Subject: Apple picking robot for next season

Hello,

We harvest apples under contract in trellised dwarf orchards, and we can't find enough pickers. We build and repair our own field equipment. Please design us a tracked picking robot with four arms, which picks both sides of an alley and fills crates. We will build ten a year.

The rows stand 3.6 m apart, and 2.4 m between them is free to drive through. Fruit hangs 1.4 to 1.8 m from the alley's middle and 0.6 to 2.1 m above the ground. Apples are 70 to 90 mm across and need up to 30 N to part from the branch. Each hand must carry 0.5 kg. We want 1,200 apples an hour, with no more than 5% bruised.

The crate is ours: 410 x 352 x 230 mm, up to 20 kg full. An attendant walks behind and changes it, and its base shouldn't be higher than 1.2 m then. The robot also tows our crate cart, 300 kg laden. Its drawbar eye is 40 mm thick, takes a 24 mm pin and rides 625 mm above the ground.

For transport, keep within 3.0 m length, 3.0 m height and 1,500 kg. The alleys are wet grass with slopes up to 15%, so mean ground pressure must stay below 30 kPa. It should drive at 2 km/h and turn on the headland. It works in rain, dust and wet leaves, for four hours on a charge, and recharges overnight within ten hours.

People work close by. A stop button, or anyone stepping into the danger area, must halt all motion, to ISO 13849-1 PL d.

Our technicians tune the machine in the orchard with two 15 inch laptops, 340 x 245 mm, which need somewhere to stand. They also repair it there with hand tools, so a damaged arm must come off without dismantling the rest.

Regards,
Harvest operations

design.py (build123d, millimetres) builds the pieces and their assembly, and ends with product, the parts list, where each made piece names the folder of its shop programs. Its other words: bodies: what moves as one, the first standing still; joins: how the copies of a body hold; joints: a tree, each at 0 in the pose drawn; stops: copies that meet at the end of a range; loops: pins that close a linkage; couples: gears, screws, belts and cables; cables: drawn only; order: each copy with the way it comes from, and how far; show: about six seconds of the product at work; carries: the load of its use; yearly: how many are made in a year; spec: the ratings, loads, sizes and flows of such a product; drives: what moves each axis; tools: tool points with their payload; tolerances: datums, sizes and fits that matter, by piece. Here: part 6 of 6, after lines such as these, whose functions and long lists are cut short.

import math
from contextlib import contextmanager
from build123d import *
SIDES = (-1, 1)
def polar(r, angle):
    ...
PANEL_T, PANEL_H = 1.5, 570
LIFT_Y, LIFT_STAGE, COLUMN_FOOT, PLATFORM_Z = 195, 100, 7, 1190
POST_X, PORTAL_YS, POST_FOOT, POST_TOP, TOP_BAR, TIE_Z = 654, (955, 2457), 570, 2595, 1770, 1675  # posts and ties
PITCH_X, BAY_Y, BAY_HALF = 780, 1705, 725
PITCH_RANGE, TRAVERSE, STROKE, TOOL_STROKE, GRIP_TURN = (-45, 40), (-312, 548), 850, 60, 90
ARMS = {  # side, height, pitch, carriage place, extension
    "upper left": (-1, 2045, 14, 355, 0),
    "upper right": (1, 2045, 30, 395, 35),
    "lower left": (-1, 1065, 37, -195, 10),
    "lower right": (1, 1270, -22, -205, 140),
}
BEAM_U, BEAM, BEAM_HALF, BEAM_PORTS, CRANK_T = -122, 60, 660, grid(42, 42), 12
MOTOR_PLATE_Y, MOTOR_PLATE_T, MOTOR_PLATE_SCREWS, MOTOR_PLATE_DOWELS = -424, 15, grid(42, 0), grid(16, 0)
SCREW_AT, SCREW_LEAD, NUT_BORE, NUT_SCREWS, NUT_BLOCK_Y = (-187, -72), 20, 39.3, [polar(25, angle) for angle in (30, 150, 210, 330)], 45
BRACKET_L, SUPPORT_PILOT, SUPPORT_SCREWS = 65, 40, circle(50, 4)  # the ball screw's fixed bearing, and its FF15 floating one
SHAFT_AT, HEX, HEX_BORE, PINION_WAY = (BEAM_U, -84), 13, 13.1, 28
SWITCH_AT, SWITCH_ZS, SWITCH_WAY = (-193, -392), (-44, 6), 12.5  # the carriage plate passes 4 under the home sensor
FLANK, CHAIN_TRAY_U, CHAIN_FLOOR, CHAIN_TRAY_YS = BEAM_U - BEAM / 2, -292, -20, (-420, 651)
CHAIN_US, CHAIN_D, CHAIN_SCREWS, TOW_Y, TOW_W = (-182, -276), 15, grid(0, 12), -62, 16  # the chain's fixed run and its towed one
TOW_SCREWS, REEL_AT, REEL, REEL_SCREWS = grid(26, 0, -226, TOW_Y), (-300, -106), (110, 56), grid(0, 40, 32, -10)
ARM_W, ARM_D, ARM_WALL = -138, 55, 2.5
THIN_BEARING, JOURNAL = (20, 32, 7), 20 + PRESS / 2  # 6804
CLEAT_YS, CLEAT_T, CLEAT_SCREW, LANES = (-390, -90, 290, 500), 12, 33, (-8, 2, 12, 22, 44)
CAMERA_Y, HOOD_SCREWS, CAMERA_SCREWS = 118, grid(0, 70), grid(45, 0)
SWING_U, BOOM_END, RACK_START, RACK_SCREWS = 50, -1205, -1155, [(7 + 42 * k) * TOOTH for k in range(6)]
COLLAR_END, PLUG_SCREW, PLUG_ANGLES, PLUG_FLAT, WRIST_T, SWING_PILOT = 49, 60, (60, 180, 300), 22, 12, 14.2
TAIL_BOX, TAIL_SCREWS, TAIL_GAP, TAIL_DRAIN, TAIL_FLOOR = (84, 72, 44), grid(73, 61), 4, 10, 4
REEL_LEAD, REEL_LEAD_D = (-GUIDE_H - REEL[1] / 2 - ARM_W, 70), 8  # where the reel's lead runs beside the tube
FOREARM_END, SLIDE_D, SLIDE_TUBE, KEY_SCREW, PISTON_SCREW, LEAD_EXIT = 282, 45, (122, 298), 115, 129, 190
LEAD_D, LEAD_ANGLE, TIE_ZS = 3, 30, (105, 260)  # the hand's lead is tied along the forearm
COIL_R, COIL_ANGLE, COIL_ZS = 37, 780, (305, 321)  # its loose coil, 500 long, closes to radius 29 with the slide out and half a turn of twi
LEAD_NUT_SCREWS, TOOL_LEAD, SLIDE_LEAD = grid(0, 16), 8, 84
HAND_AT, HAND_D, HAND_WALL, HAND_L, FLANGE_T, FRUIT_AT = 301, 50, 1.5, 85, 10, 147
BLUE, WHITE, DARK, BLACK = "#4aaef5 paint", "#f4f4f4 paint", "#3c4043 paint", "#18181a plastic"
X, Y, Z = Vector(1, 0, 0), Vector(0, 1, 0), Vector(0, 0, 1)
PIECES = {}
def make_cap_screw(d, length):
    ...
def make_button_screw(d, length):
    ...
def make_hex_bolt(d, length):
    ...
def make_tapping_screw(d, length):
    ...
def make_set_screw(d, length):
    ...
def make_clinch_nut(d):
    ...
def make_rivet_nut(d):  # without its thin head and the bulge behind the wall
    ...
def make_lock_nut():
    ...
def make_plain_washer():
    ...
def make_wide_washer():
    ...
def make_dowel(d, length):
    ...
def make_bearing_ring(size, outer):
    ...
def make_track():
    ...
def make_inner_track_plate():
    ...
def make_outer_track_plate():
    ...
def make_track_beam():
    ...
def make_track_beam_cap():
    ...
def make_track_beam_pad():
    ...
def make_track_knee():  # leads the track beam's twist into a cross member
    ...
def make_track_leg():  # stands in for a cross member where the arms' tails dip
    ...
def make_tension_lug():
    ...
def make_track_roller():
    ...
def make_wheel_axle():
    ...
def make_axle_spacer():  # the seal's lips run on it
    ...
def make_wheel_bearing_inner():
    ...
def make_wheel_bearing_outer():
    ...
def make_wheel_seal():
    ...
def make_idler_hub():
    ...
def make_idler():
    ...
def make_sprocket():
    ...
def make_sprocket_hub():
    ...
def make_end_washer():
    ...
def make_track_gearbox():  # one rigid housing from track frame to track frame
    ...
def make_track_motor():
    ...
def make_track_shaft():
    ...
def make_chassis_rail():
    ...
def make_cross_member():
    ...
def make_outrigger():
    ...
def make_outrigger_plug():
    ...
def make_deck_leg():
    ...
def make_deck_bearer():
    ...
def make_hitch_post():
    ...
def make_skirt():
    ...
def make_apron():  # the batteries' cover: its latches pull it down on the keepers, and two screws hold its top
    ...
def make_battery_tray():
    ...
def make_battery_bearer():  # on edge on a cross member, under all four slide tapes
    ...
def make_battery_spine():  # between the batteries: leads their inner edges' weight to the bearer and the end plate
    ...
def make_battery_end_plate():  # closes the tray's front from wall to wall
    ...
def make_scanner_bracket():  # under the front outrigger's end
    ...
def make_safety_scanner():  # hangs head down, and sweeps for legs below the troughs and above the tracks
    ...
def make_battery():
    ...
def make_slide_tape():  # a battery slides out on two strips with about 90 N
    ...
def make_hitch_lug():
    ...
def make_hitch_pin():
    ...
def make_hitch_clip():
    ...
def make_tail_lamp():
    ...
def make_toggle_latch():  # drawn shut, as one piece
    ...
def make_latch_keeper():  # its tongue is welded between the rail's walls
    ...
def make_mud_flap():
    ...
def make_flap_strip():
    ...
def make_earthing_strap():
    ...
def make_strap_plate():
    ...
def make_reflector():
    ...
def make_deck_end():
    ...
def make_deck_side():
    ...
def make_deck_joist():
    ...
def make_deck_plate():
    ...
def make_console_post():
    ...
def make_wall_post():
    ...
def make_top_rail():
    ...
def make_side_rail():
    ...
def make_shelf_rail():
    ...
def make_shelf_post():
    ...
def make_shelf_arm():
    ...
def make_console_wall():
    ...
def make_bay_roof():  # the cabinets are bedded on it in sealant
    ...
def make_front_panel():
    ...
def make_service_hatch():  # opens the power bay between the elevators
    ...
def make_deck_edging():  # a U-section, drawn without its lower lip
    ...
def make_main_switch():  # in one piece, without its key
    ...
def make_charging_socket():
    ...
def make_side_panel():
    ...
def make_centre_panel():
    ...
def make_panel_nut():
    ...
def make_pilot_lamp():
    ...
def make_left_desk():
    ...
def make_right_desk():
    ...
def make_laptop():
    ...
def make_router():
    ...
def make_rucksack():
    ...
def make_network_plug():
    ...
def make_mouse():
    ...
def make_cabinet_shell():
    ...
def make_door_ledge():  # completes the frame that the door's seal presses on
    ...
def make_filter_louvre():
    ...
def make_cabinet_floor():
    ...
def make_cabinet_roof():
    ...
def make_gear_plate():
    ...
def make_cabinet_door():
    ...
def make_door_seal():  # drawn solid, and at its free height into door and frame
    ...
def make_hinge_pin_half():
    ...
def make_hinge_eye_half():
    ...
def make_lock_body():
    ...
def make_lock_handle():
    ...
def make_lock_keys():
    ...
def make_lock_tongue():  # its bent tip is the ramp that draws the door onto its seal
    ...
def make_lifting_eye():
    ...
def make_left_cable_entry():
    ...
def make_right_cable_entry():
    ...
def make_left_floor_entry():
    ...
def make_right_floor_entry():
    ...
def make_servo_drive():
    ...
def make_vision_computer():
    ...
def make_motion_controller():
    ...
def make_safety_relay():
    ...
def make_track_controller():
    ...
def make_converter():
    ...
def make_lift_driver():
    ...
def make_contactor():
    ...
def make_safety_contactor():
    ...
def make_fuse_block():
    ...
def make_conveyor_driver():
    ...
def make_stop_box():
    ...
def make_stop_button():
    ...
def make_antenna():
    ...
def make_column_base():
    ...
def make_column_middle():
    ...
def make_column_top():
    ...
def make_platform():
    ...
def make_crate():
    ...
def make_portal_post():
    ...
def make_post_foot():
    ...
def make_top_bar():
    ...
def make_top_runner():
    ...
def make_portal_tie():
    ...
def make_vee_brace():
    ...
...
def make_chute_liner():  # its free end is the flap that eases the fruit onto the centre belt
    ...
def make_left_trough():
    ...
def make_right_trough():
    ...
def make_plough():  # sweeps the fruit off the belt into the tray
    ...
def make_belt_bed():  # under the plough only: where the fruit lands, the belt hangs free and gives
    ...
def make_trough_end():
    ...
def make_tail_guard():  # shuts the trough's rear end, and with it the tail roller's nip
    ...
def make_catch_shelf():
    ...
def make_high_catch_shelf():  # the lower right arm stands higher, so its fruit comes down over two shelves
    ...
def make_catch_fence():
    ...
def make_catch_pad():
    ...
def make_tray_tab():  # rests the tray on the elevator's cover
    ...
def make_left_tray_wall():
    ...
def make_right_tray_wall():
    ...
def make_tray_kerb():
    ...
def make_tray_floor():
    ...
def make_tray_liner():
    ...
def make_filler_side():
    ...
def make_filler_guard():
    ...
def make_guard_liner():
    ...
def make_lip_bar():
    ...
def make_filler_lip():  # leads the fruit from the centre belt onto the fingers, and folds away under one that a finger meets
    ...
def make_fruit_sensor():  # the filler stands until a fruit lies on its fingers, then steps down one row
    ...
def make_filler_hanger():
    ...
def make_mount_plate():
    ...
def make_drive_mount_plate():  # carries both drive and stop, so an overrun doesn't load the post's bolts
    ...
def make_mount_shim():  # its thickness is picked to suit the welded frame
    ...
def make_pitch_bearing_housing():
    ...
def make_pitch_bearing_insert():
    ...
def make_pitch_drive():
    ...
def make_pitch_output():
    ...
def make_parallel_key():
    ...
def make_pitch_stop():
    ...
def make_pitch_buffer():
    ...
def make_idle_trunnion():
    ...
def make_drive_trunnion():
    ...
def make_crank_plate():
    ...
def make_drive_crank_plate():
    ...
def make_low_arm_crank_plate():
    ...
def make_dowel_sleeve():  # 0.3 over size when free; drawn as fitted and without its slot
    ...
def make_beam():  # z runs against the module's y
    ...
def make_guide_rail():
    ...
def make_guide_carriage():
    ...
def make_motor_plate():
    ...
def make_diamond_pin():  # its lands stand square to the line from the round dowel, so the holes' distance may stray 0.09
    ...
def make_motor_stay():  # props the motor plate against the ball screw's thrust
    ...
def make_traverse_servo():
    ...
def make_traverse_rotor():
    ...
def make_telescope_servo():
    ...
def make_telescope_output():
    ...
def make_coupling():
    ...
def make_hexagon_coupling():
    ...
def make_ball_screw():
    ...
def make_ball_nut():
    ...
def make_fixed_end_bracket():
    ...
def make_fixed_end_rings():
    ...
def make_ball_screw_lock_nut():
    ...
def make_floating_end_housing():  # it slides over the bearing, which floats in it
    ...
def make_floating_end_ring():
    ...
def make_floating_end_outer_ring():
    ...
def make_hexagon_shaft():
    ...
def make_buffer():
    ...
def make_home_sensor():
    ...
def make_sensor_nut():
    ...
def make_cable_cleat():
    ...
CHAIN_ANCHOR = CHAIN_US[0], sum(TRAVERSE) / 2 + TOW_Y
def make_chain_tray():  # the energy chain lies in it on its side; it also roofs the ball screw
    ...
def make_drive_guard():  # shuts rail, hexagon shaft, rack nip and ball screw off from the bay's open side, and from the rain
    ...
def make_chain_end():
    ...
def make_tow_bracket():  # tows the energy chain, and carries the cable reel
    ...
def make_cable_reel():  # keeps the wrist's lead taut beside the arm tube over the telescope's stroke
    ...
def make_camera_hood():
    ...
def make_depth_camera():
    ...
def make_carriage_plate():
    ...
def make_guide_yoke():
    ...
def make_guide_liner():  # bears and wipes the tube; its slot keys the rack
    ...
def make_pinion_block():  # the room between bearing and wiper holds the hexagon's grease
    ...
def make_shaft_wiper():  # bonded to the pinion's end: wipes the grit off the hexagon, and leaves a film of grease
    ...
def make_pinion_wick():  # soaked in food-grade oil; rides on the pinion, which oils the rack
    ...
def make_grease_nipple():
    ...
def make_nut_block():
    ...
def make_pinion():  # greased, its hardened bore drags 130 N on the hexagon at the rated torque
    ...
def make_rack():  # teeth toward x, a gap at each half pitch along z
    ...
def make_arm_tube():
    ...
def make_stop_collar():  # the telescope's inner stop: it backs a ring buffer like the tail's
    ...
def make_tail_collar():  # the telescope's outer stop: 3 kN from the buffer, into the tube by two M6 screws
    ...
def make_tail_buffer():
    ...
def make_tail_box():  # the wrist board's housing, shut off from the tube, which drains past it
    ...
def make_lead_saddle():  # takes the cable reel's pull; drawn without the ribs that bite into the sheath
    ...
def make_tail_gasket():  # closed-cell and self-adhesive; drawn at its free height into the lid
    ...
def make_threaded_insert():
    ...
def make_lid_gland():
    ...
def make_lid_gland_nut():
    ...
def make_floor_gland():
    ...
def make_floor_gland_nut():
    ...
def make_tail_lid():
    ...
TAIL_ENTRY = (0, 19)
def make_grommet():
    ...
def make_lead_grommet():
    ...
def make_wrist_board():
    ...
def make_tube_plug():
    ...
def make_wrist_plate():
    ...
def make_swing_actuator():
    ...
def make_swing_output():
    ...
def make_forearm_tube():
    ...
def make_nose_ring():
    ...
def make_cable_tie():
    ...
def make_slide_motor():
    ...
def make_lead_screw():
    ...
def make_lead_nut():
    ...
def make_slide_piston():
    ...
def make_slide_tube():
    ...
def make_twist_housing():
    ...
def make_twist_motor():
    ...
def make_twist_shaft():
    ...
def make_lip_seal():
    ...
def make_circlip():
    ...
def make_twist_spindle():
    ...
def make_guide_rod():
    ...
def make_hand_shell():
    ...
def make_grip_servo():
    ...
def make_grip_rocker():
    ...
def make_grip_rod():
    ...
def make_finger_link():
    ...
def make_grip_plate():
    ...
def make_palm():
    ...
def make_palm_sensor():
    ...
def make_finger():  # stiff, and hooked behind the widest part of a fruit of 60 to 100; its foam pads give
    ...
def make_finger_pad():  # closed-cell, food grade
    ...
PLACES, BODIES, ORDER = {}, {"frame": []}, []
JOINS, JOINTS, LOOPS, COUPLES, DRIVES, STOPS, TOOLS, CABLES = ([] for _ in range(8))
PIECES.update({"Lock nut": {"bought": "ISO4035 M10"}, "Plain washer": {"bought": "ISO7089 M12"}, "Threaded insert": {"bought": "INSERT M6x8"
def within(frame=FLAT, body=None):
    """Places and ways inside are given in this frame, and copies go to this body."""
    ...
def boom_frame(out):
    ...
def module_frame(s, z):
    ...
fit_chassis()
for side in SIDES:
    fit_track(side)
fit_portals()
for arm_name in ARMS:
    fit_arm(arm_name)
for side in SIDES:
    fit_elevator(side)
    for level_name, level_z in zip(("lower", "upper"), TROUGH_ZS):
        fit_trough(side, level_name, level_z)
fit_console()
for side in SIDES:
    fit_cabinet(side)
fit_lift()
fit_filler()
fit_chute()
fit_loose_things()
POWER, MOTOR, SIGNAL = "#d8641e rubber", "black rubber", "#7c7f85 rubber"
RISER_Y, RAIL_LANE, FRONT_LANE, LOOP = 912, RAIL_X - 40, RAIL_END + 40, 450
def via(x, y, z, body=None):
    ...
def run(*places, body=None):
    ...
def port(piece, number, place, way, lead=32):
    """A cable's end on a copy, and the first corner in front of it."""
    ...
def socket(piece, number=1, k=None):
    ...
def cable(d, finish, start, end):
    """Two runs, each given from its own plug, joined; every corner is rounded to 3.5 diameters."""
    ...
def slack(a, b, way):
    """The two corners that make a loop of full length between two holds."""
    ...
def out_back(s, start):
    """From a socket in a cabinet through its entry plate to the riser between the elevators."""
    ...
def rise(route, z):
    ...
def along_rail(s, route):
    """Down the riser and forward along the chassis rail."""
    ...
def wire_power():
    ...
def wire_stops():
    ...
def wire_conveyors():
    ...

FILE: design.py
def hand_coil(arm):
    """Over the nose ring and loosely round the hand: the service loop for tool slide and twist."""
    count, (z0, z1) = COIL_ANGLE // 30, COIL_ZS
    route = via(*polar(COIL_R - 2, LEAD_ANGLE), FOREARM_END - 1)
    for k in range(count):
        body = ("swing", "tool slide", "twist")[3 * k // count]
        route += via(*polar(COIL_R, LEAD_ANGLE + k * COIL_ANGLE / count), z0 + k * (z1 - z0) / count, f"{arm} {body}")
    return route


def wire_arm(n, arm):
    (s, z, angle, place, out), row = ARMS[arm], 6 * (ARMS[arm][0] > 0) + 3 * (n > 2)
    pitch, traverse, telescope, swing, slide = (f"{arm} {name}" for name in ("pitch", "traverse", "telescope", "swing", "tool slide"))
    near, flank = -s, FLANK - PANEL_T - CLEAT_T / 2

    def to_beam(side, start, k):
        """Up or down the riser, and to the start of the slack loop, level with the pitch axis."""
        x, low = s * (485 + 10 * k), z - 260 - 10 * k
        return rise(out_back(side, start), low) + run((x, RISER_Y + 5, low), (x, RISER_Y + 5, z + LANES[k]), (x, BAY_Y - BEAM_HALF - 38, z + LANES[k]))

    route, lane = along_rail(s, out_back(s, socket("Servo drive", row + 1, 0)))
    x = s * (POST_X + 30 + 9 * (n > 2))
    cable(8, POWER, route + run((s * RAIL_LANE, FRONT_LANE, lane), (x, FRONT_LANE, lane), (x, FRONT_LANE - 45, POST_FOOT + 90), (x, FRONT_LANE - 45, z - 260)), port("Pitch drive", n, (0, -190, 89), Z, 45))
    feeds = [to_beam(s, socket("Servo drive", row + 2, 0), 0), to_beam(s, socket("Servo drive", row + 3, 0), 1), to_beam(s, socket("Servo drive", row + 2, 2), 2),
             to_beam(-1, socket("Motion controller"), 3), to_beam(1, socket("Vision computer"), 4)]
    with within(module_frame(s, z) * Rot(0, -angle, 0), pitch):
        def on_beam(k, y):
            """Round the crank plate, and along the beam's inner flank to y."""
            w = LANES[0] + 10 * k
            hold = via(-225, near * (BEAM_HALF + 38), w)
            return feeds[k] + slack(feeds[k][-1], hold[0], X * -s) + hold + run((-215, near * (BEAM_HALF - 15), w), (flank, near * (BEAM_HALF - 75), LANES[k]), (flank, y, LANES[k]))

        for k, (piece, length) in enumerate((("Traverse servo", 108), ("Telescope servo", 162))):
            end, y, w = port(piece, n, (0, 46, length), Y), MOTOR_PLATE_Y - MOTOR_PLATE_T - (BRACKET_L, 0)[k] - length, (SCREW_AT, SHAFT_AT)[k][1] - 78
            cable(8, POWER, on_beam(k, y)[:-2 if s > 0 else None] + run((-250, y, LANES[k]), (-250, y, w)), end)
        cable(4, SIGNAL, on_beam(2, SWITCH_AT[1] + 50), port("Home sensor", n, (0, -6, SWITCH_ZS[0] + 6), -Y, 44))
        cable(5, MOTOR, on_beam(4, CAMERA_Y + near * 160) + via(FLANK, CAMERA_Y + near * 110, BEAM + 4), port("Depth camera", n, (near * 45, 0, 12), X * near))
        (u, anchor), tow, w = CHAIN_ANCHOR, place + TOW_Y, CHAIN_FLOOR + PANEL_T + CHAIN_D / 2
        cable(8, MOTOR, on_beam(3, anchor - 110) + via(u - 30 * (s < 0), anchor - 85, LANES[3] / 2), run((u, anchor - 13, w), (u, anchor - 45, w)))
        bend = (anchor + tow + (TRAVERSE[1] - TRAVERSE[0]) / 2) / 2 + 65
        cable(CHAIN_D, BLACK, run((u, anchor + 13, w), (u, bend, w), (CHAIN_US[1], bend, w)), via(CHAIN_US[1], tow + 13, w + 8, traverse))  # the energy chain with this lead inside, drawn without its links
        with within(Pos(0, place), traverse):
            cable(8, MOTOR, run((CHAIN_US[1], TOW_Y - 13, 4), (CHAIN_US[1], REEL_AT[1], 12)), port("Cable reel", n, (-35, 0, 0), Z, 46))
        with within(Pos(0, place) * boom_frame(out), telescope):
            reel, inlet = port("Cable reel", n, (*polar(REEL[0] / 2, 140), -REEL[1] / 2), -X), port("Wrist board", n, (*TAIL_ENTRY, 10), Z, 80)
            cable(REEL_LEAD_D, MOTOR, reel[:1] + via(*REEL_LEAD, BOOM_END - TAIL_GAP - 102), inlet)  # the reel pays it out and takes it in
            cable(5, SIGNAL, port("Wrist board", n, (0, -TAIL_ENTRY[1], 9), Z, 19) + via(0, 0, BOOM_END - TAIL_GAP - 40), via(0, 0, -28.5))  # ten cores; in the box they are loose
            with within(body=swing):
                outlet = run((PLUG_FLAT + 3, 0, 0), (50, 0, 0))  # the cores go on through the actuator's hollow shaft
                cable(3, SIGNAL, outlet + via(42, 0, SLIDE_LEAD), via(14, 0, SLIDE_LEAD))
                cable(3, SIGNAL, outlet + run((44, -34, 50), (0, -42, 110), (-25, -50, LEAD_EXIT + TOOL_STROKE / 2)), run((0, 0, 206), (0, 0, LEAD_EXIT), (-48, 0, LEAD_EXIT), body=slide))
                tied = run(*[(*polar((ARM_D + LEAD_D) / 2, LEAD_ANGLE), z + 8 * e) for z, e in zip(TIE_ZS, SIDES)])
                cable(LEAD_D, SIGNAL, outlet + via(44, 12, 55) + tied + hand_coil(arm), port("Grip servo", n, (0, 7, 20), Y, COIL_R - 7))
            cable(2, SIGNAL, port("Grip servo", n, (0, 0, FLANGE_T + 34), Z, 10), port("Palm sensor", n, (0, 0, 85), -Z, 10))


wire_power()
wire_stops()
wire_conveyors()
for arm_number, arm_name in enumerate(ARMS, 1):
    wire_arm(arm_number, arm_name)


def copies(piece, part):
    return [place * part for place in PLACES[piece]]


if __name__ == "__main__":
    assembly = Compound(children=[
        *copies("Cross member", make_cross_member()),  # Cross member
        *copies("Chassis rail", make_chassis_rail()),  # Chassis rail
        *copies("Track knee", make_track_knee()),  # Track knee
        *copies("Track leg", make_track_leg()),  # Track leg
        *copies("Inner track plate", make_inner_track_plate()),  # Inner track plate
        *copies("Tension lug", make_tension_lug()),  # Tension lug
        *copies("Track beam", make_track_beam()),  # Track beam
        *copies("Track beam cap", make_track_beam_cap()),  # Track beam cap
        *copies("Track beam pad", make_track_beam_pad()),  # Track beam pad
        *copies("Battery bearer", make_battery_bearer()),  # Battery bearer
        *copies("Battery tray", make_battery_tray()),  # Battery tray
        *copies("Battery spine", make_battery_spine()),  # Battery spine
        *copies("Battery end plate", make_battery_end_plate()),  # Battery end plate
        *copies("Clinch nut M6", make_clinch_nut(6)),  # Clinch nut M6
        *copies("Outrigger", make_outrigger()),  # Outrigger
        *copies("Rivet nut M12", make_rivet_nut(12)),  # Rivet nut M12
        *copies("Scanner bracket", make_scanner_bracket()),  # Scanner bracket
        *copies("Deck leg", make_deck_leg()),  # Deck leg
        *copies("Deck bearer", make_deck_bearer()),  # Deck bearer
        *copies("Rivet nut M10", make_rivet_nut(10)),  # Rivet nut M10
        *copies("Hitch post", make_hitch_post()),  # Hitch post
        *copies("Hitch lug", make_hitch_lug()),  # Hitch lug
        *copies("Latch keeper", make_latch_keeper()),  # Latch keeper
        *copies("Skirt", make_skirt()),  # Skirt
        *copies("Track gearbox", make_track_gearbox()),  # Track gearbox
        *copies("Track shaft", make_track_shaft()),  # Track shaft
        *copies("Track motor", make_track_motor()),  # Track motor
        *copies("Hex bolt 10x25", make_hex_bolt(10, 25)),  # Hex bolt 10x25
        *copies("Outrigger plug", make_outrigger_plug()),  # Outrigger plug
        *copies("Safety scanner", make_safety_scanner()),  # Safety scanner
        *copies("Button screw 5x12", make_button_screw(5, 12)),  # Button screw 5x12
        *copies("Slide tape", make_slide_tape()),  # Slide tape
        *copies("Battery", make_battery()),  # Battery
        *copies("Button screw 6x12", make_button_screw(6, 12)),  # Button screw 6x12
        *copies("Rivet nut M6", make_rivet_nut(6)),  # Rivet nut M6
        *copies("Apron", make_apron()),  # Apron
        *copies("Clinch nut M4", make_clinch_nut(4)),  # Clinch nut M4
        *copies("Tail lamp", make_tail_lamp()),  # Tail lamp
        *copies("Button screw 4x20", make_button_screw(4, 20)),  # Button screw 4x20
        *copies("Toggle latch", make_toggle_latch()),  # Toggle latch
        *copies("Button screw 4x8", make_button_screw(4, 8)),  # Button screw 4x8
        *copies("Mud flap", make_mud_flap()),  # Mud flap
        *copies("Flap strip", make_flap_strip()),  # Flap strip
        *copies("Clinch nut M5", make_clinch_nut(5)),  # Clinch nut M5
        *copies("Earthing strap", make_earthing_strap()),  # Earthing strap
        *copies("Strap plate", make_strap_plate()),  # Strap plate
        *copies("Reflector", make_reflector()),  # Reflector
        *copies("Button screw 6x16", make_button_screw(6, 16)),  # Button screw 6x16
        *copies("Hitch pin", make_hitch_pin()),  # Hitch pin
        *copies("Hitch clip", make_hitch_clip()),  # Hitch clip
        *copies("Sprocket hub", make_sprocket_hub()),  # Sprocket hub
        *copies("Sprocket", make_sprocket()),  # Sprocket
        *copies("End washer", make_end_washer()),  # End washer
        *copies("Hex bolt 12x25", make_hex_bolt(12, 25)),  # Hex bolt 12x25
        *copies("Idler hub", make_idler_hub()),  # Idler hub
        *copies("Idler", make_idler()),  # Idler
        *copies("Wheel axle", make_wheel_axle()),  # Wheel axle
        *copies("Wheel bearing inner", make_wheel_bearing_inner()),  # Wheel bearing inner
        *copies("Wheel bearing outer", make_wheel_bearing_outer()),  # Wheel bearing outer
        *copies("Wheel seal", make_wheel_seal()),  # Wheel seal
        *copies("Axle spacer", make_axle_spacer()),  # Axle spacer
        *copies("Lock nut", make_lock_nut()),  # Lock nut
        *copies("Hex bolt 10x90", make_hex_bolt(10, 90)),  # Hex bolt 10x90
        *copies("Track roller", make_track_roller()),  # Track roller
        *copies("Track", make_track()),  # Track
        *copies("Outer track plate", make_outer_track_plate()),  # Outer track plate
        *copies("Hex bolt 10x20", make_hex_bolt(10, 20)),  # Hex bolt 10x20
        *copies("Top bar", make_top_bar()),  # Top bar
        *copies("Top runner", make_top_runner()),  # Top runner
        *copies("Portal post", make_portal_post()),  # Portal post
        *copies("Portal tie", make_portal_tie()),  # Portal tie
        *copies("Post foot", make_post_foot()),  # Post foot
        *copies("Trough bracket", make_trough_bracket()),  # Trough bracket
        *copies("Vee brace", make_vee_brace()),  # Vee brace
        *copies("Knee brace", make_knee_brace()),  # Knee brace
        *copies("Hex bolt 12x30", make_hex_bolt(12, 30)),  # Hex bolt 12x30
        *copies("Bar plug", make_bar_plug()),  # Bar plug
        *copies("Rivet nut M5", make_rivet_nut(5)),  # Rivet nut M5
        *copies("Stop box", make_stop_box()),  # Stop box
        *copies("Stop button", make_stop_button()),  # Stop button
        *copies("Button screw 5x16", make_button_screw(5, 16)),  # Button screw 5x16
        *copies("Beam", make_beam()),  # Beam
        *copies("Guide rail", make_guide_rail()),  # Guide rail
        *copies("Cap screw 5x16", make_cap_screw(5, 16)),  # Cap screw 5x16
        *copies("Guide carriage", make_guide_carriage()),  # Guide carriage
        *copies("Carriage plate", make_carriage_plate()),  # Carriage plate
        *copies("Guide yoke", make_guide_yoke()),  # Guide yoke
        *copies("Guide liner", make_guide_liner()),  # Guide liner
        *copies("Cap screw 5x30", make_cap_screw(5, 30)),  # Cap screw 5x30
        *copies("Cap screw 6x20", make_cap_screw(6, 20)),  # Cap screw 6x20
        *copies("Arm tube", make_arm_tube()),  # Arm tube
        *copies("Rack", make_rack()),  # Rack
        *copies("Tube plug", make_tube_plug()),  # Tube plug
        *copies("Stop collar", make_stop_collar()),  # Stop collar
        *copies("Button screw 4x16", make_button_screw(4, 16)),  # Button screw 4x16
        *copies("Tail collar", make_tail_collar()),  # Tail collar
        *copies("Tail buffer", make_tail_buffer()),  # Tail buffer
        *copies("Tail box", make_tail_box()),  # Tail box
        *copies("Threaded insert", make_threaded_insert()),  # Threaded insert
        *copies("Floor gland", make_floor_gland()),  # Floor gland
        *copies("Floor gland nut", make_floor_gland_nut()),  # Floor gland nut
        *copies("Button screw 6x20", make_button_screw(6, 20)),  # Button screw 6x20
        *copies("Wrist board", make_wrist_board()),  # Wrist board
        *copies("Tapping screw 2.9x9.5", make_tapping_screw(2.9, 9.5)),  # Tapping screw 2.9x9.5
        *copies("Tail gasket", make_tail_gasket()),  # Tail gasket
        *copies("Tail lid", make_tail_lid()),  # Tail lid
        *copies("Lead saddle", make_lead_saddle()),  # Lead saddle
        *copies("Lid gland", make_lid_gland()),  # Lid gland
        *copies("Lid gland nut", make_lid_gland_nut()),  # Lid gland nut
        *copies("Wrist plate", make_wrist_plate()),  # Wrist plate
        *copies("Hex bolt 6x25", make_hex_bolt(6, 25)),  # Hex bolt 6x25
        *copies("Swing actuator", make_swing_actuator()),  # Swing actuator
        *copies("Swing output", make_swing_output()),  # Swing output
        *copies("Twist housing", make_twist_housing()),  # Twist housing
        *copies("Twist motor", make_twist_motor()),  # Twist motor
        *copies("Twist shaft", make_twist_shaft()),  # Twist shaft
        *copies("Cap screw 3x10", make_cap_screw(3, 10)),  # Cap screw 3x10
        *copies("Twist spindle", make_twist_spindle()),  # Twist spindle
        *copies("Lip seal", make_lip_seal()),  # Lip seal
        *copies("Bearing 6804 inner", make_bearing_ring(THIN_BEARING, False)),  # Bearing 6804 inner
        *copies("Bearing 6804 outer", make_bearing_ring(THIN_BEARING, True)),  # Bearing 6804 outer
        *copies("Circlip", make_circlip()),  # Circlip
        *copies("Set screw 4x16", make_set_screw(4, 16)),  # Set screw 4x16
        *copies("Slide tube", make_slide_tube()),  # Slide tube
        *copies("Nose ring", make_nose_ring()),  # Nose ring
        *copies("Lead grommet", make_lead_grommet()),  # Lead grommet
        *copies("Slide piston", make_slide_piston()),  # Slide piston
        *copies("Lead nut", make_lead_nut()),  # Lead nut
        *copies("Cap screw 3x12", make_cap_screw(3, 12)),  # Cap screw 3x12
        *copies("Button screw 3x10", make_button_screw(3, 10)),  # Button screw 3x10
        *copies("Forearm tube", make_forearm_tube()),  # Forearm tube
        *copies("Button screw 3x4", make_button_screw(3, 4)),  # Button screw 3x4
        *copies("Cable tie", make_cable_tie()),  # Cable tie
        *copies("Cap screw 4x10", make_cap_screw(4, 10)),  # Cap screw 4x10
        *copies("Slide motor", make_slide_motor()),  # Slide motor
        *copies("Lead screw", make_lead_screw()),  # Lead screw
        *copies("Button screw 3x25", make_button_screw(3, 25)),  # Button screw 3x25
        *copies("Grip servo", make_grip_servo()),  # Grip servo
        *copies("Grip rocker", make_grip_rocker()),  # Grip rocker
        *copies("Guide rod", make_guide_rod()),  # Guide rod
        *copies("Grip rod", make_grip_rod()),  # Grip rod
        *copies("Grip plate", make_grip_plate()),  # Grip plate
        *copies("Finger link", make_finger_link()),  # Finger link
        *copies("Dowel 3x8", make_dowel(3, 8)),  # Dowel 3x8
        *copies("Hand shell", make_hand_shell()),  # Hand shell
        *copies("Palm", make_palm()),  # Palm
        *copies("Cap screw 3x16", make_cap_screw(3, 16)),  # Cap screw 3x16
        *copies("Palm sensor", make_palm_sensor()),  # Palm sensor
        *copies("Finger", make_finger()),  # Finger
        *copies("Finger pad", make_finger_pad()),  # Finger pad
        *copies("Dowel 4x26", make_dowel(4, 26)),  # Dowel 4x26
        *copies("Pinion wick", make_pinion_wick()),  # Pinion wick
        *copies("Pinion", make_pinion()),  # Pinion
        *copies("Shaft wiper", make_shaft_wiper()),  # Shaft wiper
        *copies("Pinion block", make_pinion_block()),  # Pinion block
        *copies("Grease nipple", make_grease_nipple()),  # Grease nipple
        *copies("Nut block", make_nut_block()),  # Nut block
        *copies("Cap screw 5x20", make_cap_screw(5, 20)),  # Cap screw 5x20
        *copies("Tow bracket", make_tow_bracket()),  # Tow bracket
        *copies("Cable reel", make_cable_reel()),  # Cable reel
        *copies("Button screw 5x10", make_button_screw(5, 10)),  # Button screw 5x10
        *copies("Chain end", make_chain_end()),  # Chain end
        *copies("Button screw 3x8", make_button_screw(3, 8)),  # Button screw 3x8
        *copies("Motor plate", make_motor_plate()),  # Motor plate
        *copies("Dowel 5x16", make_dowel(5, 16)),  # Dowel 5x16
        *copies("Diamond pin", make_diamond_pin()),  # Diamond pin
        *copies("Fixed end bracket", make_fixed_end_bracket()),  # Fixed end bracket
        *copies("Fixed end rings", make_fixed_end_rings()),  # Fixed end rings
        *copies("Cap screw 5x25", make_cap_screw(5, 25)),  # Cap screw 5x25
        *copies("Cap screw 6x75", make_cap_screw(6, 75)),  # Cap screw 6x75
        *copies("Buffer", make_buffer()),  # Buffer
        *copies("Home sensor", make_home_sensor()),  # Home sensor
        *copies("Sensor nut", make_sensor_nut()),  # Sensor nut
        *copies("Ball screw", make_ball_screw()),  # Ball screw
        *copies("Ball nut", make_ball_nut()),  # Ball nut
        *copies("Ball screw lock nut", make_ball_screw_lock_nut()),  # Ball screw lock nut
        *copies("Traverse servo", make_traverse_servo()),  # Traverse servo
        *copies("Traverse rotor", make_traverse_rotor()),  # Traverse rotor
        *copies("Coupling", make_coupling()),  # Coupling
        *copies("Hexagon coupling", make_hexagon_coupling()),  # Hexagon coupling
        *copies("Telescope servo", make_telescope_servo()),  # Telescope servo
        *copies("Telescope output", make_telescope_output()),  # Telescope output
        *copies("Hexagon shaft", make_hexagon_shaft()),  # Hexagon shaft
        *copies("Motor stay", make_motor_stay()),  # Motor stay
        *copies("Button screw 8x30", make_button_screw(8, 30)),  # Button screw 8x30
        *copies("Chain tray", make_chain_tray()),  # Chain tray
        *copies("Button screw 3x6", make_button_screw(3, 6)),  # Button screw 3x6
        *copies("Cable cleat", make_cable_cleat()),  # Cable cleat
        *copies("Button screw 5x25", make_button_screw(5, 25)),  # Button screw 5x25
        *copies("Dowel sleeve", make_dowel_sleeve()),  # Dowel sleeve
        *copies("Drive crank plate", make_drive_crank_plate()),  # Drive crank plate
        *copies("Low arm crank plate", make_low_arm_crank_plate()),  # Low arm crank plate
        *copies("Dowel 6x20", make_dowel(6, 20)),  # Dowel 6x20

        *copies("Drive trunnion", make_drive_trunnion()),  # Drive trunnion
        *copies("Button screw 8x35", make_button_screw(8, 35)),  # Button screw 8x35
        *copies("Crank plate", make_crank_plate()),  # Crank plate
        *copies("Idle trunnion", make_idle_trunnion()),  # Idle trunnion
        *copies("Small bearing housing", make_small_bearing_housing()),  # Small bearing housing
        *copies("Small bearing insert", make_small_bearing_insert()),  # Small bearing insert
        *copies("Floating end housing", make_floating_end_housing()),  # Floating end housing
        *copies("Floating end ring", make_floating_end_ring()),  # Floating end ring
        *copies("Floating end outer ring", make_floating_end_outer_ring()),  # Floating end outer ring
        *copies("Button screw 5x20", make_button_screw(5, 20)),  # Button screw 5x20
        *copies("Set screw 3x3", make_set_screw(3, 3)),  # Set screw 3x3
        *copies("Drive guard", make_drive_guard()),  # Drive guard
        *copies("Camera hood", make_camera_hood()),  # Camera hood
        *copies("Depth camera", make_depth_camera()),  # Depth camera
        *copies("Drive mount plate", make_drive_mount_plate()),  # Drive mount plate
        *copies("Pitch bearing housing", make_pitch_bearing_housing()),  # Pitch bearing housing
        *copies("Pitch bearing insert", make_pitch_bearing_insert()),  # Pitch bearing insert
        *copies("Plain washer", make_plain_washer()),  # Plain washer
        *copies("Pitch stop", make_pitch_stop()),  # Pitch stop
        *copies("Cap screw 10x35", make_cap_screw(10, 35)),  # Cap screw 10x35
        *copies("Pitch buffer", make_pitch_buffer()),  # Pitch buffer
        *copies("Set screw 6x5", make_set_screw(6, 5)),  # Set screw 6x5
        *copies("Mount plate", make_mount_plate()),  # Mount plate
        *copies("Mount shim", make_mount_shim()),  # Mount shim
        *copies("Hex bolt 10x30", make_hex_bolt(10, 30)),  # Hex bolt 10x30
        *copies("Parallel key", make_parallel_key()),  # Parallel key
        *copies("Pitch output", make_pitch_output()),  # Pitch output
        *copies("Pitch drive", make_pitch_drive()),  # Pitch drive
        *copies("Cap screw 8x20", make_cap_screw(8, 20)),  # Cap screw 8x20
        *copies("Set screw 6x6", make_set_screw(6, 6)),  # Set screw 6x6
        *copies("Cover face", make_cover_face()),  # Cover face
        *copies("Cover inner wall", make_cover_inner_wall()),  # Cover inner wall
        *copies("Stripper comb", make_stripper_comb()),  # Stripper comb
        *copies("Cover outer wall", make_cover_outer_wall()),  # Cover outer wall
        *copies("Inlet comb", make_inlet_comb()),  # Inlet comb
        *copies("Inlet ledge", make_inlet_ledge()),  # Inlet ledge
        *copies("Cover arch", make_cover_arch()),  # Cover arch
        *copies("Head pad", make_head_pad()),  # Head pad
        *copies("Window flap", make_window_flap()),  # Window flap
        *copies("Motor nut plate", make_motor_nut_plate()),  # Motor nut plate
        *copies("Gearmotor", make_gearmotor()),  # Gearmotor
        *copies("Gearmotor shaft", make_gearmotor_shaft()),  # Gearmotor shaft
        *copies("Cap screw 5x50", make_cap_screw(5, 50)),  # Cap screw 5x50
        *copies("Head drum", make_head_drum()),  # Head drum
        *copies("Set screw 6x16", make_set_screw(6, 16)),  # Set screw 6x16
        *copies("Pillar", make_pillar()),  # Pillar
        *copies("Tail roller", make_tail_roller()),  # Tail roller
        *copies("Tail axle", make_tail_axle()),  # Tail axle
        *copies("Elevator belt", make_elevator_belt()),  # Elevator belt
        *copies("Button screw 8x16", make_button_screw(8, 16)),  # Button screw 8x16
        *copies("Bearing nut plate", make_bearing_nut_plate()),  # Bearing nut plate
        *copies("Cover back", make_cover_back()),  # Cover back
        *copies("Hex bolt 5x16", make_hex_bolt(5, 16)),  # Hex bolt 5x16
        *copies("Jack plate", make_jack_plate()),  # Jack plate
        *copies("Jack block", make_jack_block()),  # Jack block
        *copies("Button screw 5x30", make_button_screw(5, 30)),  # Button screw 5x30
        *copies("Hex bolt 6x60", make_hex_bolt(6, 60)),  # Hex bolt 6x60
        *copies("Lacing hatch", make_lacing_hatch()),  # Lacing hatch
        *copies("Button screw 4x6", make_button_screw(4, 6)),  # Button screw 4x6
        *copies("Conveyor driver", make_conveyor_driver()),  # Conveyor driver
        *copies("Cover spacer", make_cover_spacer()),  # Cover spacer
        *copies("Cap screw 8x50", make_cap_screw(8, 50)),  # Cap screw 8x50
        *copies("Boot cheek", make_boot_cheek()),  # Boot cheek
        *copies("Boot wall", make_boot_wall()),  # Boot wall
        *copies("Cover heel", make_cover_heel()),  # Cover heel
        *copies("Button screw 5x8", make_button_screw(5, 8)),  # Button screw 5x8
        *copies("Left trough", make_left_trough()),  # Left trough
        *copies("Belt bed", make_belt_bed()),  # Belt bed
        *copies("Trough end", make_trough_end()),  # Trough end
        *copies("Plough", make_plough()),  # Plough
        *copies("Tray kerb", make_tray_kerb()),  # Tray kerb
        *copies("Left tray wall", make_left_tray_wall()),  # Left tray wall
        *copies("Tray tab", make_tray_tab()),  # Tray tab
        *copies("Tray floor", make_tray_floor()),  # Tray floor
        *copies("Tray liner", make_tray_liner()),  # Tray liner
        *copies("Catch shelf", make_catch_shelf()),  # Catch shelf
        *copies("Catch fence", make_catch_fence()),  # Catch fence
        *copies("Catch pad", make_catch_pad()),  # Catch pad
        *copies("Side drum", make_side_drum()),  # Side drum
        *copies("Side roller", make_side_roller()),  # Side roller
        *copies("Side axle", make_side_axle()),  # Side axle
        *copies("Side belt", make_side_belt()),  # Side belt
        *copies("Tail guard", make_tail_guard()),  # Tail guard
        *copies("Wide washer", make_wide_washer()),  # Wide washer
        *copies("Right trough", make_right_trough()),  # Right trough
        *copies("Right tray wall", make_right_tray_wall()),  # Right tray wall
        *copies("High catch shelf", make_high_catch_shelf()),  # High catch shelf
        *copies("Deck end", make_deck_end()),  # Deck end
        *copies("Deck side", make_deck_side()),  # Deck side
        *copies("Deck joist", make_deck_joist()),  # Deck joist
        *copies("Deck plate", make_deck_plate()),  # Deck plate
        *copies("Console post", make_console_post()),  # Console post
        *copies("Wall post", make_wall_post()),  # Wall post
        *copies("Side rail", make_side_rail()),  # Side rail
        *copies("Top rail", make_top_rail()),  # Top rail
        *copies("Shelf post", make_shelf_post()),  # Shelf post
        *copies("Shelf rail", make_shelf_rail()),  # Shelf rail
        *copies("Shelf arm", make_shelf_arm()),  # Shelf arm
        *copies("Console wall", make_console_wall()),  # Console wall
        *copies("Left desk", make_left_desk()),  # Left desk
        *copies("Right desk", make_right_desk()),  # Right desk
        *copies("Bay roof", make_bay_roof()),  # Bay roof
        *copies("Centre panel", make_centre_panel()),  # Centre panel
        *copies("Pilot lamp", make_pilot_lamp()),  # Pilot lamp
        *copies("Panel nut", make_panel_nut()),  # Panel nut
        *copies("Grommet", make_grommet()),  # Grommet
        *copies("Charging socket", make_charging_socket()),  # Charging socket
        *copies("Main switch", make_main_switch()),  # Main switch
        *copies("Deck edging", make_deck_edging()),  # Deck edging
        *copies("Track controller", make_track_controller()),  # Track controller
        *copies("Converter", make_converter()),  # Converter
        *copies("Lift driver", make_lift_driver()),  # Lift driver
        *copies("Safety contactor", make_safety_contactor()),  # Safety contactor
        *copies("Contactor", make_contactor()),  # Contactor
        *copies("Front panel", make_front_panel()),  # Front panel
        *copies("Service hatch", make_service_hatch()),  # Service hatch
        *copies("Cap screw 10x20", make_cap_screw(10, 20)),  # Cap screw 10x20
        *copies("Gear plate", make_gear_plate()),  # Gear plate
        *copies("Cabinet shell", make_cabinet_shell()),  # Cabinet shell
        *copies("Cabinet floor", make_cabinet_floor()),  # Cabinet floor
        *copies("Door ledge", make_door_ledge()),  # Door ledge
        *copies("Cabinet roof", make_cabinet_roof()),  # Cabinet roof
        *copies("Hinge pin half", make_hinge_pin_half()),  # Hinge pin half
        *copies("Left floor entry", make_left_floor_entry()),  # Left floor entry
        *copies("Filter louvre", make_filter_louvre()),  # Filter louvre
        *copies("Clinch nut M3", make_clinch_nut(3)),  # Clinch nut M3
        *copies("Left cable entry", make_left_cable_entry()),  # Left cable entry
        *copies("Lifting eye", make_lifting_eye()),  # Lifting eye
        *copies("Servo drive", make_servo_drive()),  # Servo drive
        *copies("Fuse block", make_fuse_block()),  # Fuse block
        *copies("Motion controller", make_motion_controller()),  # Motion controller
        *copies("Safety relay", make_safety_relay()),  # Safety relay
        *copies("Cabinet door", make_cabinet_door()),  # Cabinet door
        *copies("Hinge eye half", make_hinge_eye_half()),  # Hinge eye half
        *copies("Door seal", make_door_seal()),  # Door seal
        *copies("Lock body", make_lock_body()),  # Lock body
        *copies("Lock handle", make_lock_handle()),  # Lock handle
        *copies("Lock keys", make_lock_keys()),  # Lock keys
        *copies("Lock tongue", make_lock_tongue()),  # Lock tongue
        *copies("Side panel", make_side_panel()),  # Side panel
        *copies("Right floor entry", make_right_floor_entry()),  # Right floor entry
        *copies("Right cable entry", make_right_cable_entry()),  # Right cable entry
        *copies("Vision computer", make_vision_computer()),  # Vision computer
        *copies("Column base", make_column_base()),  # Column base
        *copies("Column middle", make_column_middle()),  # Column middle
        *copies("Column top", make_column_top()),  # Column top
        *copies("Platform", make_platform()),  # Platform
        *copies("Cap screw 5x8", make_cap_screw(5, 8)),  # Cap screw 5x8
        *copies("Crate", make_crate()),  # Crate
        *copies("Filler side", make_filler_side()),  # Filler side
        *copies("Filler hanger", make_filler_hanger()),  # Filler hanger
        *copies("Filler belt", make_filler_belt()),  # Filler belt
        *copies("Centre belt", make_centre_belt()),  # Centre belt
        *copies("Lip bar", make_lip_bar()),  # Lip bar
        *copies("Filler lip", make_filler_lip()),  # Filler lip
        *copies("Button screw 8x20", make_button_screw(8, 20)),  # Button screw 8x20
        *copies("Fruit sensor", make_fruit_sensor()),  # Fruit sensor
        *copies("Filler guard", make_filler_guard()),  # Filler guard
        *copies("Guard liner", make_guard_liner()),  # Guard liner
        *copies("Button screw 4x10", make_button_screw(4, 10)),  # Button screw 4x10
        *copies("Chute cheek", make_chute_cheek()),  # Chute cheek
        *copies("Chute floor", make_chute_floor()),  # Chute floor
        *copies("Chute liner", make_chute_liner()),  # Chute liner
        *copies("Cross panel", make_cross_panel()),  # Cross panel
        *copies("Antenna", make_antenna()),  # Antenna
        *copies("Rucksack", make_rucksack()),  # Rucksack
        *copies("Laptop", make_laptop()),  # Laptop
        *copies("Router", make_router()),  # Router
        *copies("Network plug", make_network_plug()),  # Network plug
        *copies("Mouse", make_mouse()),  # Mouse
    ])


def arms(**moves):
    """One value for all arms, or one for each; pitch is given from level, telescope from drawn in."""
    values = {}
    for axis, value in moves.items():
        for (arm, (_, _, angle, _, out)), v in zip(ARMS.items(), value if isinstance(value, tuple) else [value] * len(ARMS)):
            values[f"{arm} {axis.replace('_', ' ')}"] = v - {"pitch": angle, "telescope": out}.get(axis, 0)
    return values


BELT_WAYS = {"left elevator": -1, "right elevator": 1, "filler belt": 1, "centre belt": -1, **{f"{arm} belt": -s for arm, (s, *_) in ARMS.items()}}

product = {
    "name": "Four-arm tracked apple picking robot",
    "yearly": 10,

    "pieces": PIECES,
    "bodies": BODIES,
    "joins": JOINS,
    "joints": JOINTS,
    "stops": STOPS,
    "loops": LOOPS,
    "couples": COUPLES,
    "drives": DRIVES,  # the arms' tails share the bay: the motion controller keeps two whose tails cross at least 200 apart along the row; it runs a side belt only with its elevator
    "tools": TOOLS,
    # 48 V, 400 A, 800 A peak (all loads at their peak draw 631 A): both batteries (50 mm2 each) and the charging socket -> disconnect unit (fuses; main
    #   contactor, closed by the key switch; two drive contactors) -> two track controllers (120 A peak each, 25 mm2) and a fuse block in each cabinet
    #   (60 A, 180 A peak, 25 mm2) -> six servo drives (10 A each, 30 A peak, 4 mm2). One hybrid cable from each drive carries its motor, brake and encoder.
    # 24 V, 62 A: converter, fed ahead of the drive contactors -> motion controller's logic, vision computer (and over its cable the router), safety relay, lamps.
    # 24 V for motors, 40 A: converter -> safety contactors (63 A, 10 mm2) -> the motion controller's separately fed, fused outputs -> two conveyor drivers
    #   (four gear motors and 10 A each: its side's elevator and two belts, and on the left the filler, on the right the centre belt), the lift driver (2 A and
    #   CAN; one cable on to the column's motor, Hall sensors and end switches) and, by energy chain and cable reel, four wrist boards (4.5 A each: swing,
    #   tool slide and twist on one CAN chain, 12 V and 5 V for grip servo and palm sensor).
    # Four stop buttons in series, two channels, and each safety scanner's two outputs (its cable also brings its 24 V) -> safety relay -> coils of the drive
    #   contactors and the safety contactors, whose mirror contacts it reads back: every motor loses its supply and all brakes fall in, until it is reset.
    #   A scanner's field lies along its open side of the bay and 2 m ahead of the tracks. The robot reverses only while the remote's key is held.
    # Home sensors -> home input of their traverse drive; fruit sensor -> left conveyor driver; pilot lamps <- motion controller;
    #   cameras and GNSS antenna (USB) -> vision computer -> motion controller -> drives (CAN).
    # Along the frame the cables are tied every 300; the ties are left out
    "cables": CABLES,
    "order": ORDER,  # each weldment is coated before its nuts are set and anything is screwed on
    "tolerances": {"together": [["Drive crank plate", "Drive trunnion"], ["Low arm crank plate", "Drive trunnion"]]},  # bolted up, both dowel holes are reamed through the pair, which then stays a pair
    "carries": [{"on": ["Platform-1"], "newtons": 200}],
    "spec": {"grams": 1150000, "volts": 48},
    "show": [
        {"move": {"left track": 180, "right track": 180, **arms(pitch=(30, 20, 15, -5), traverse=(-150, -450, 100, -60), grip=GRIP_TURN)}, "seconds": 1},
        {"move": arms(telescope=(600, 520, 480, 560), swing=(15, -15, -10, 10), tool_slide=TOOL_STROKE), "seconds": 1},
        {"move": arms(grip=35), "seconds": 0.4},
        {"move": arms(twist=180, tool_slide=0), "seconds": 0.6},
        {"move": arms(telescope=(120, 120, 100, 120), pitch=(-40, -40, -34, -40), swing=(-88, 88, 88, 88), twist=0), "seconds": 1.6},
        {"move": arms(grip=GRIP_TURN), "seconds": 0.4},
        {"move": {"lift": -LIFT_STAGE, **{name: 360 * way for name, way in BELT_WAYS.items()}}, "seconds": 1.5, "steady": True},
    ],
}
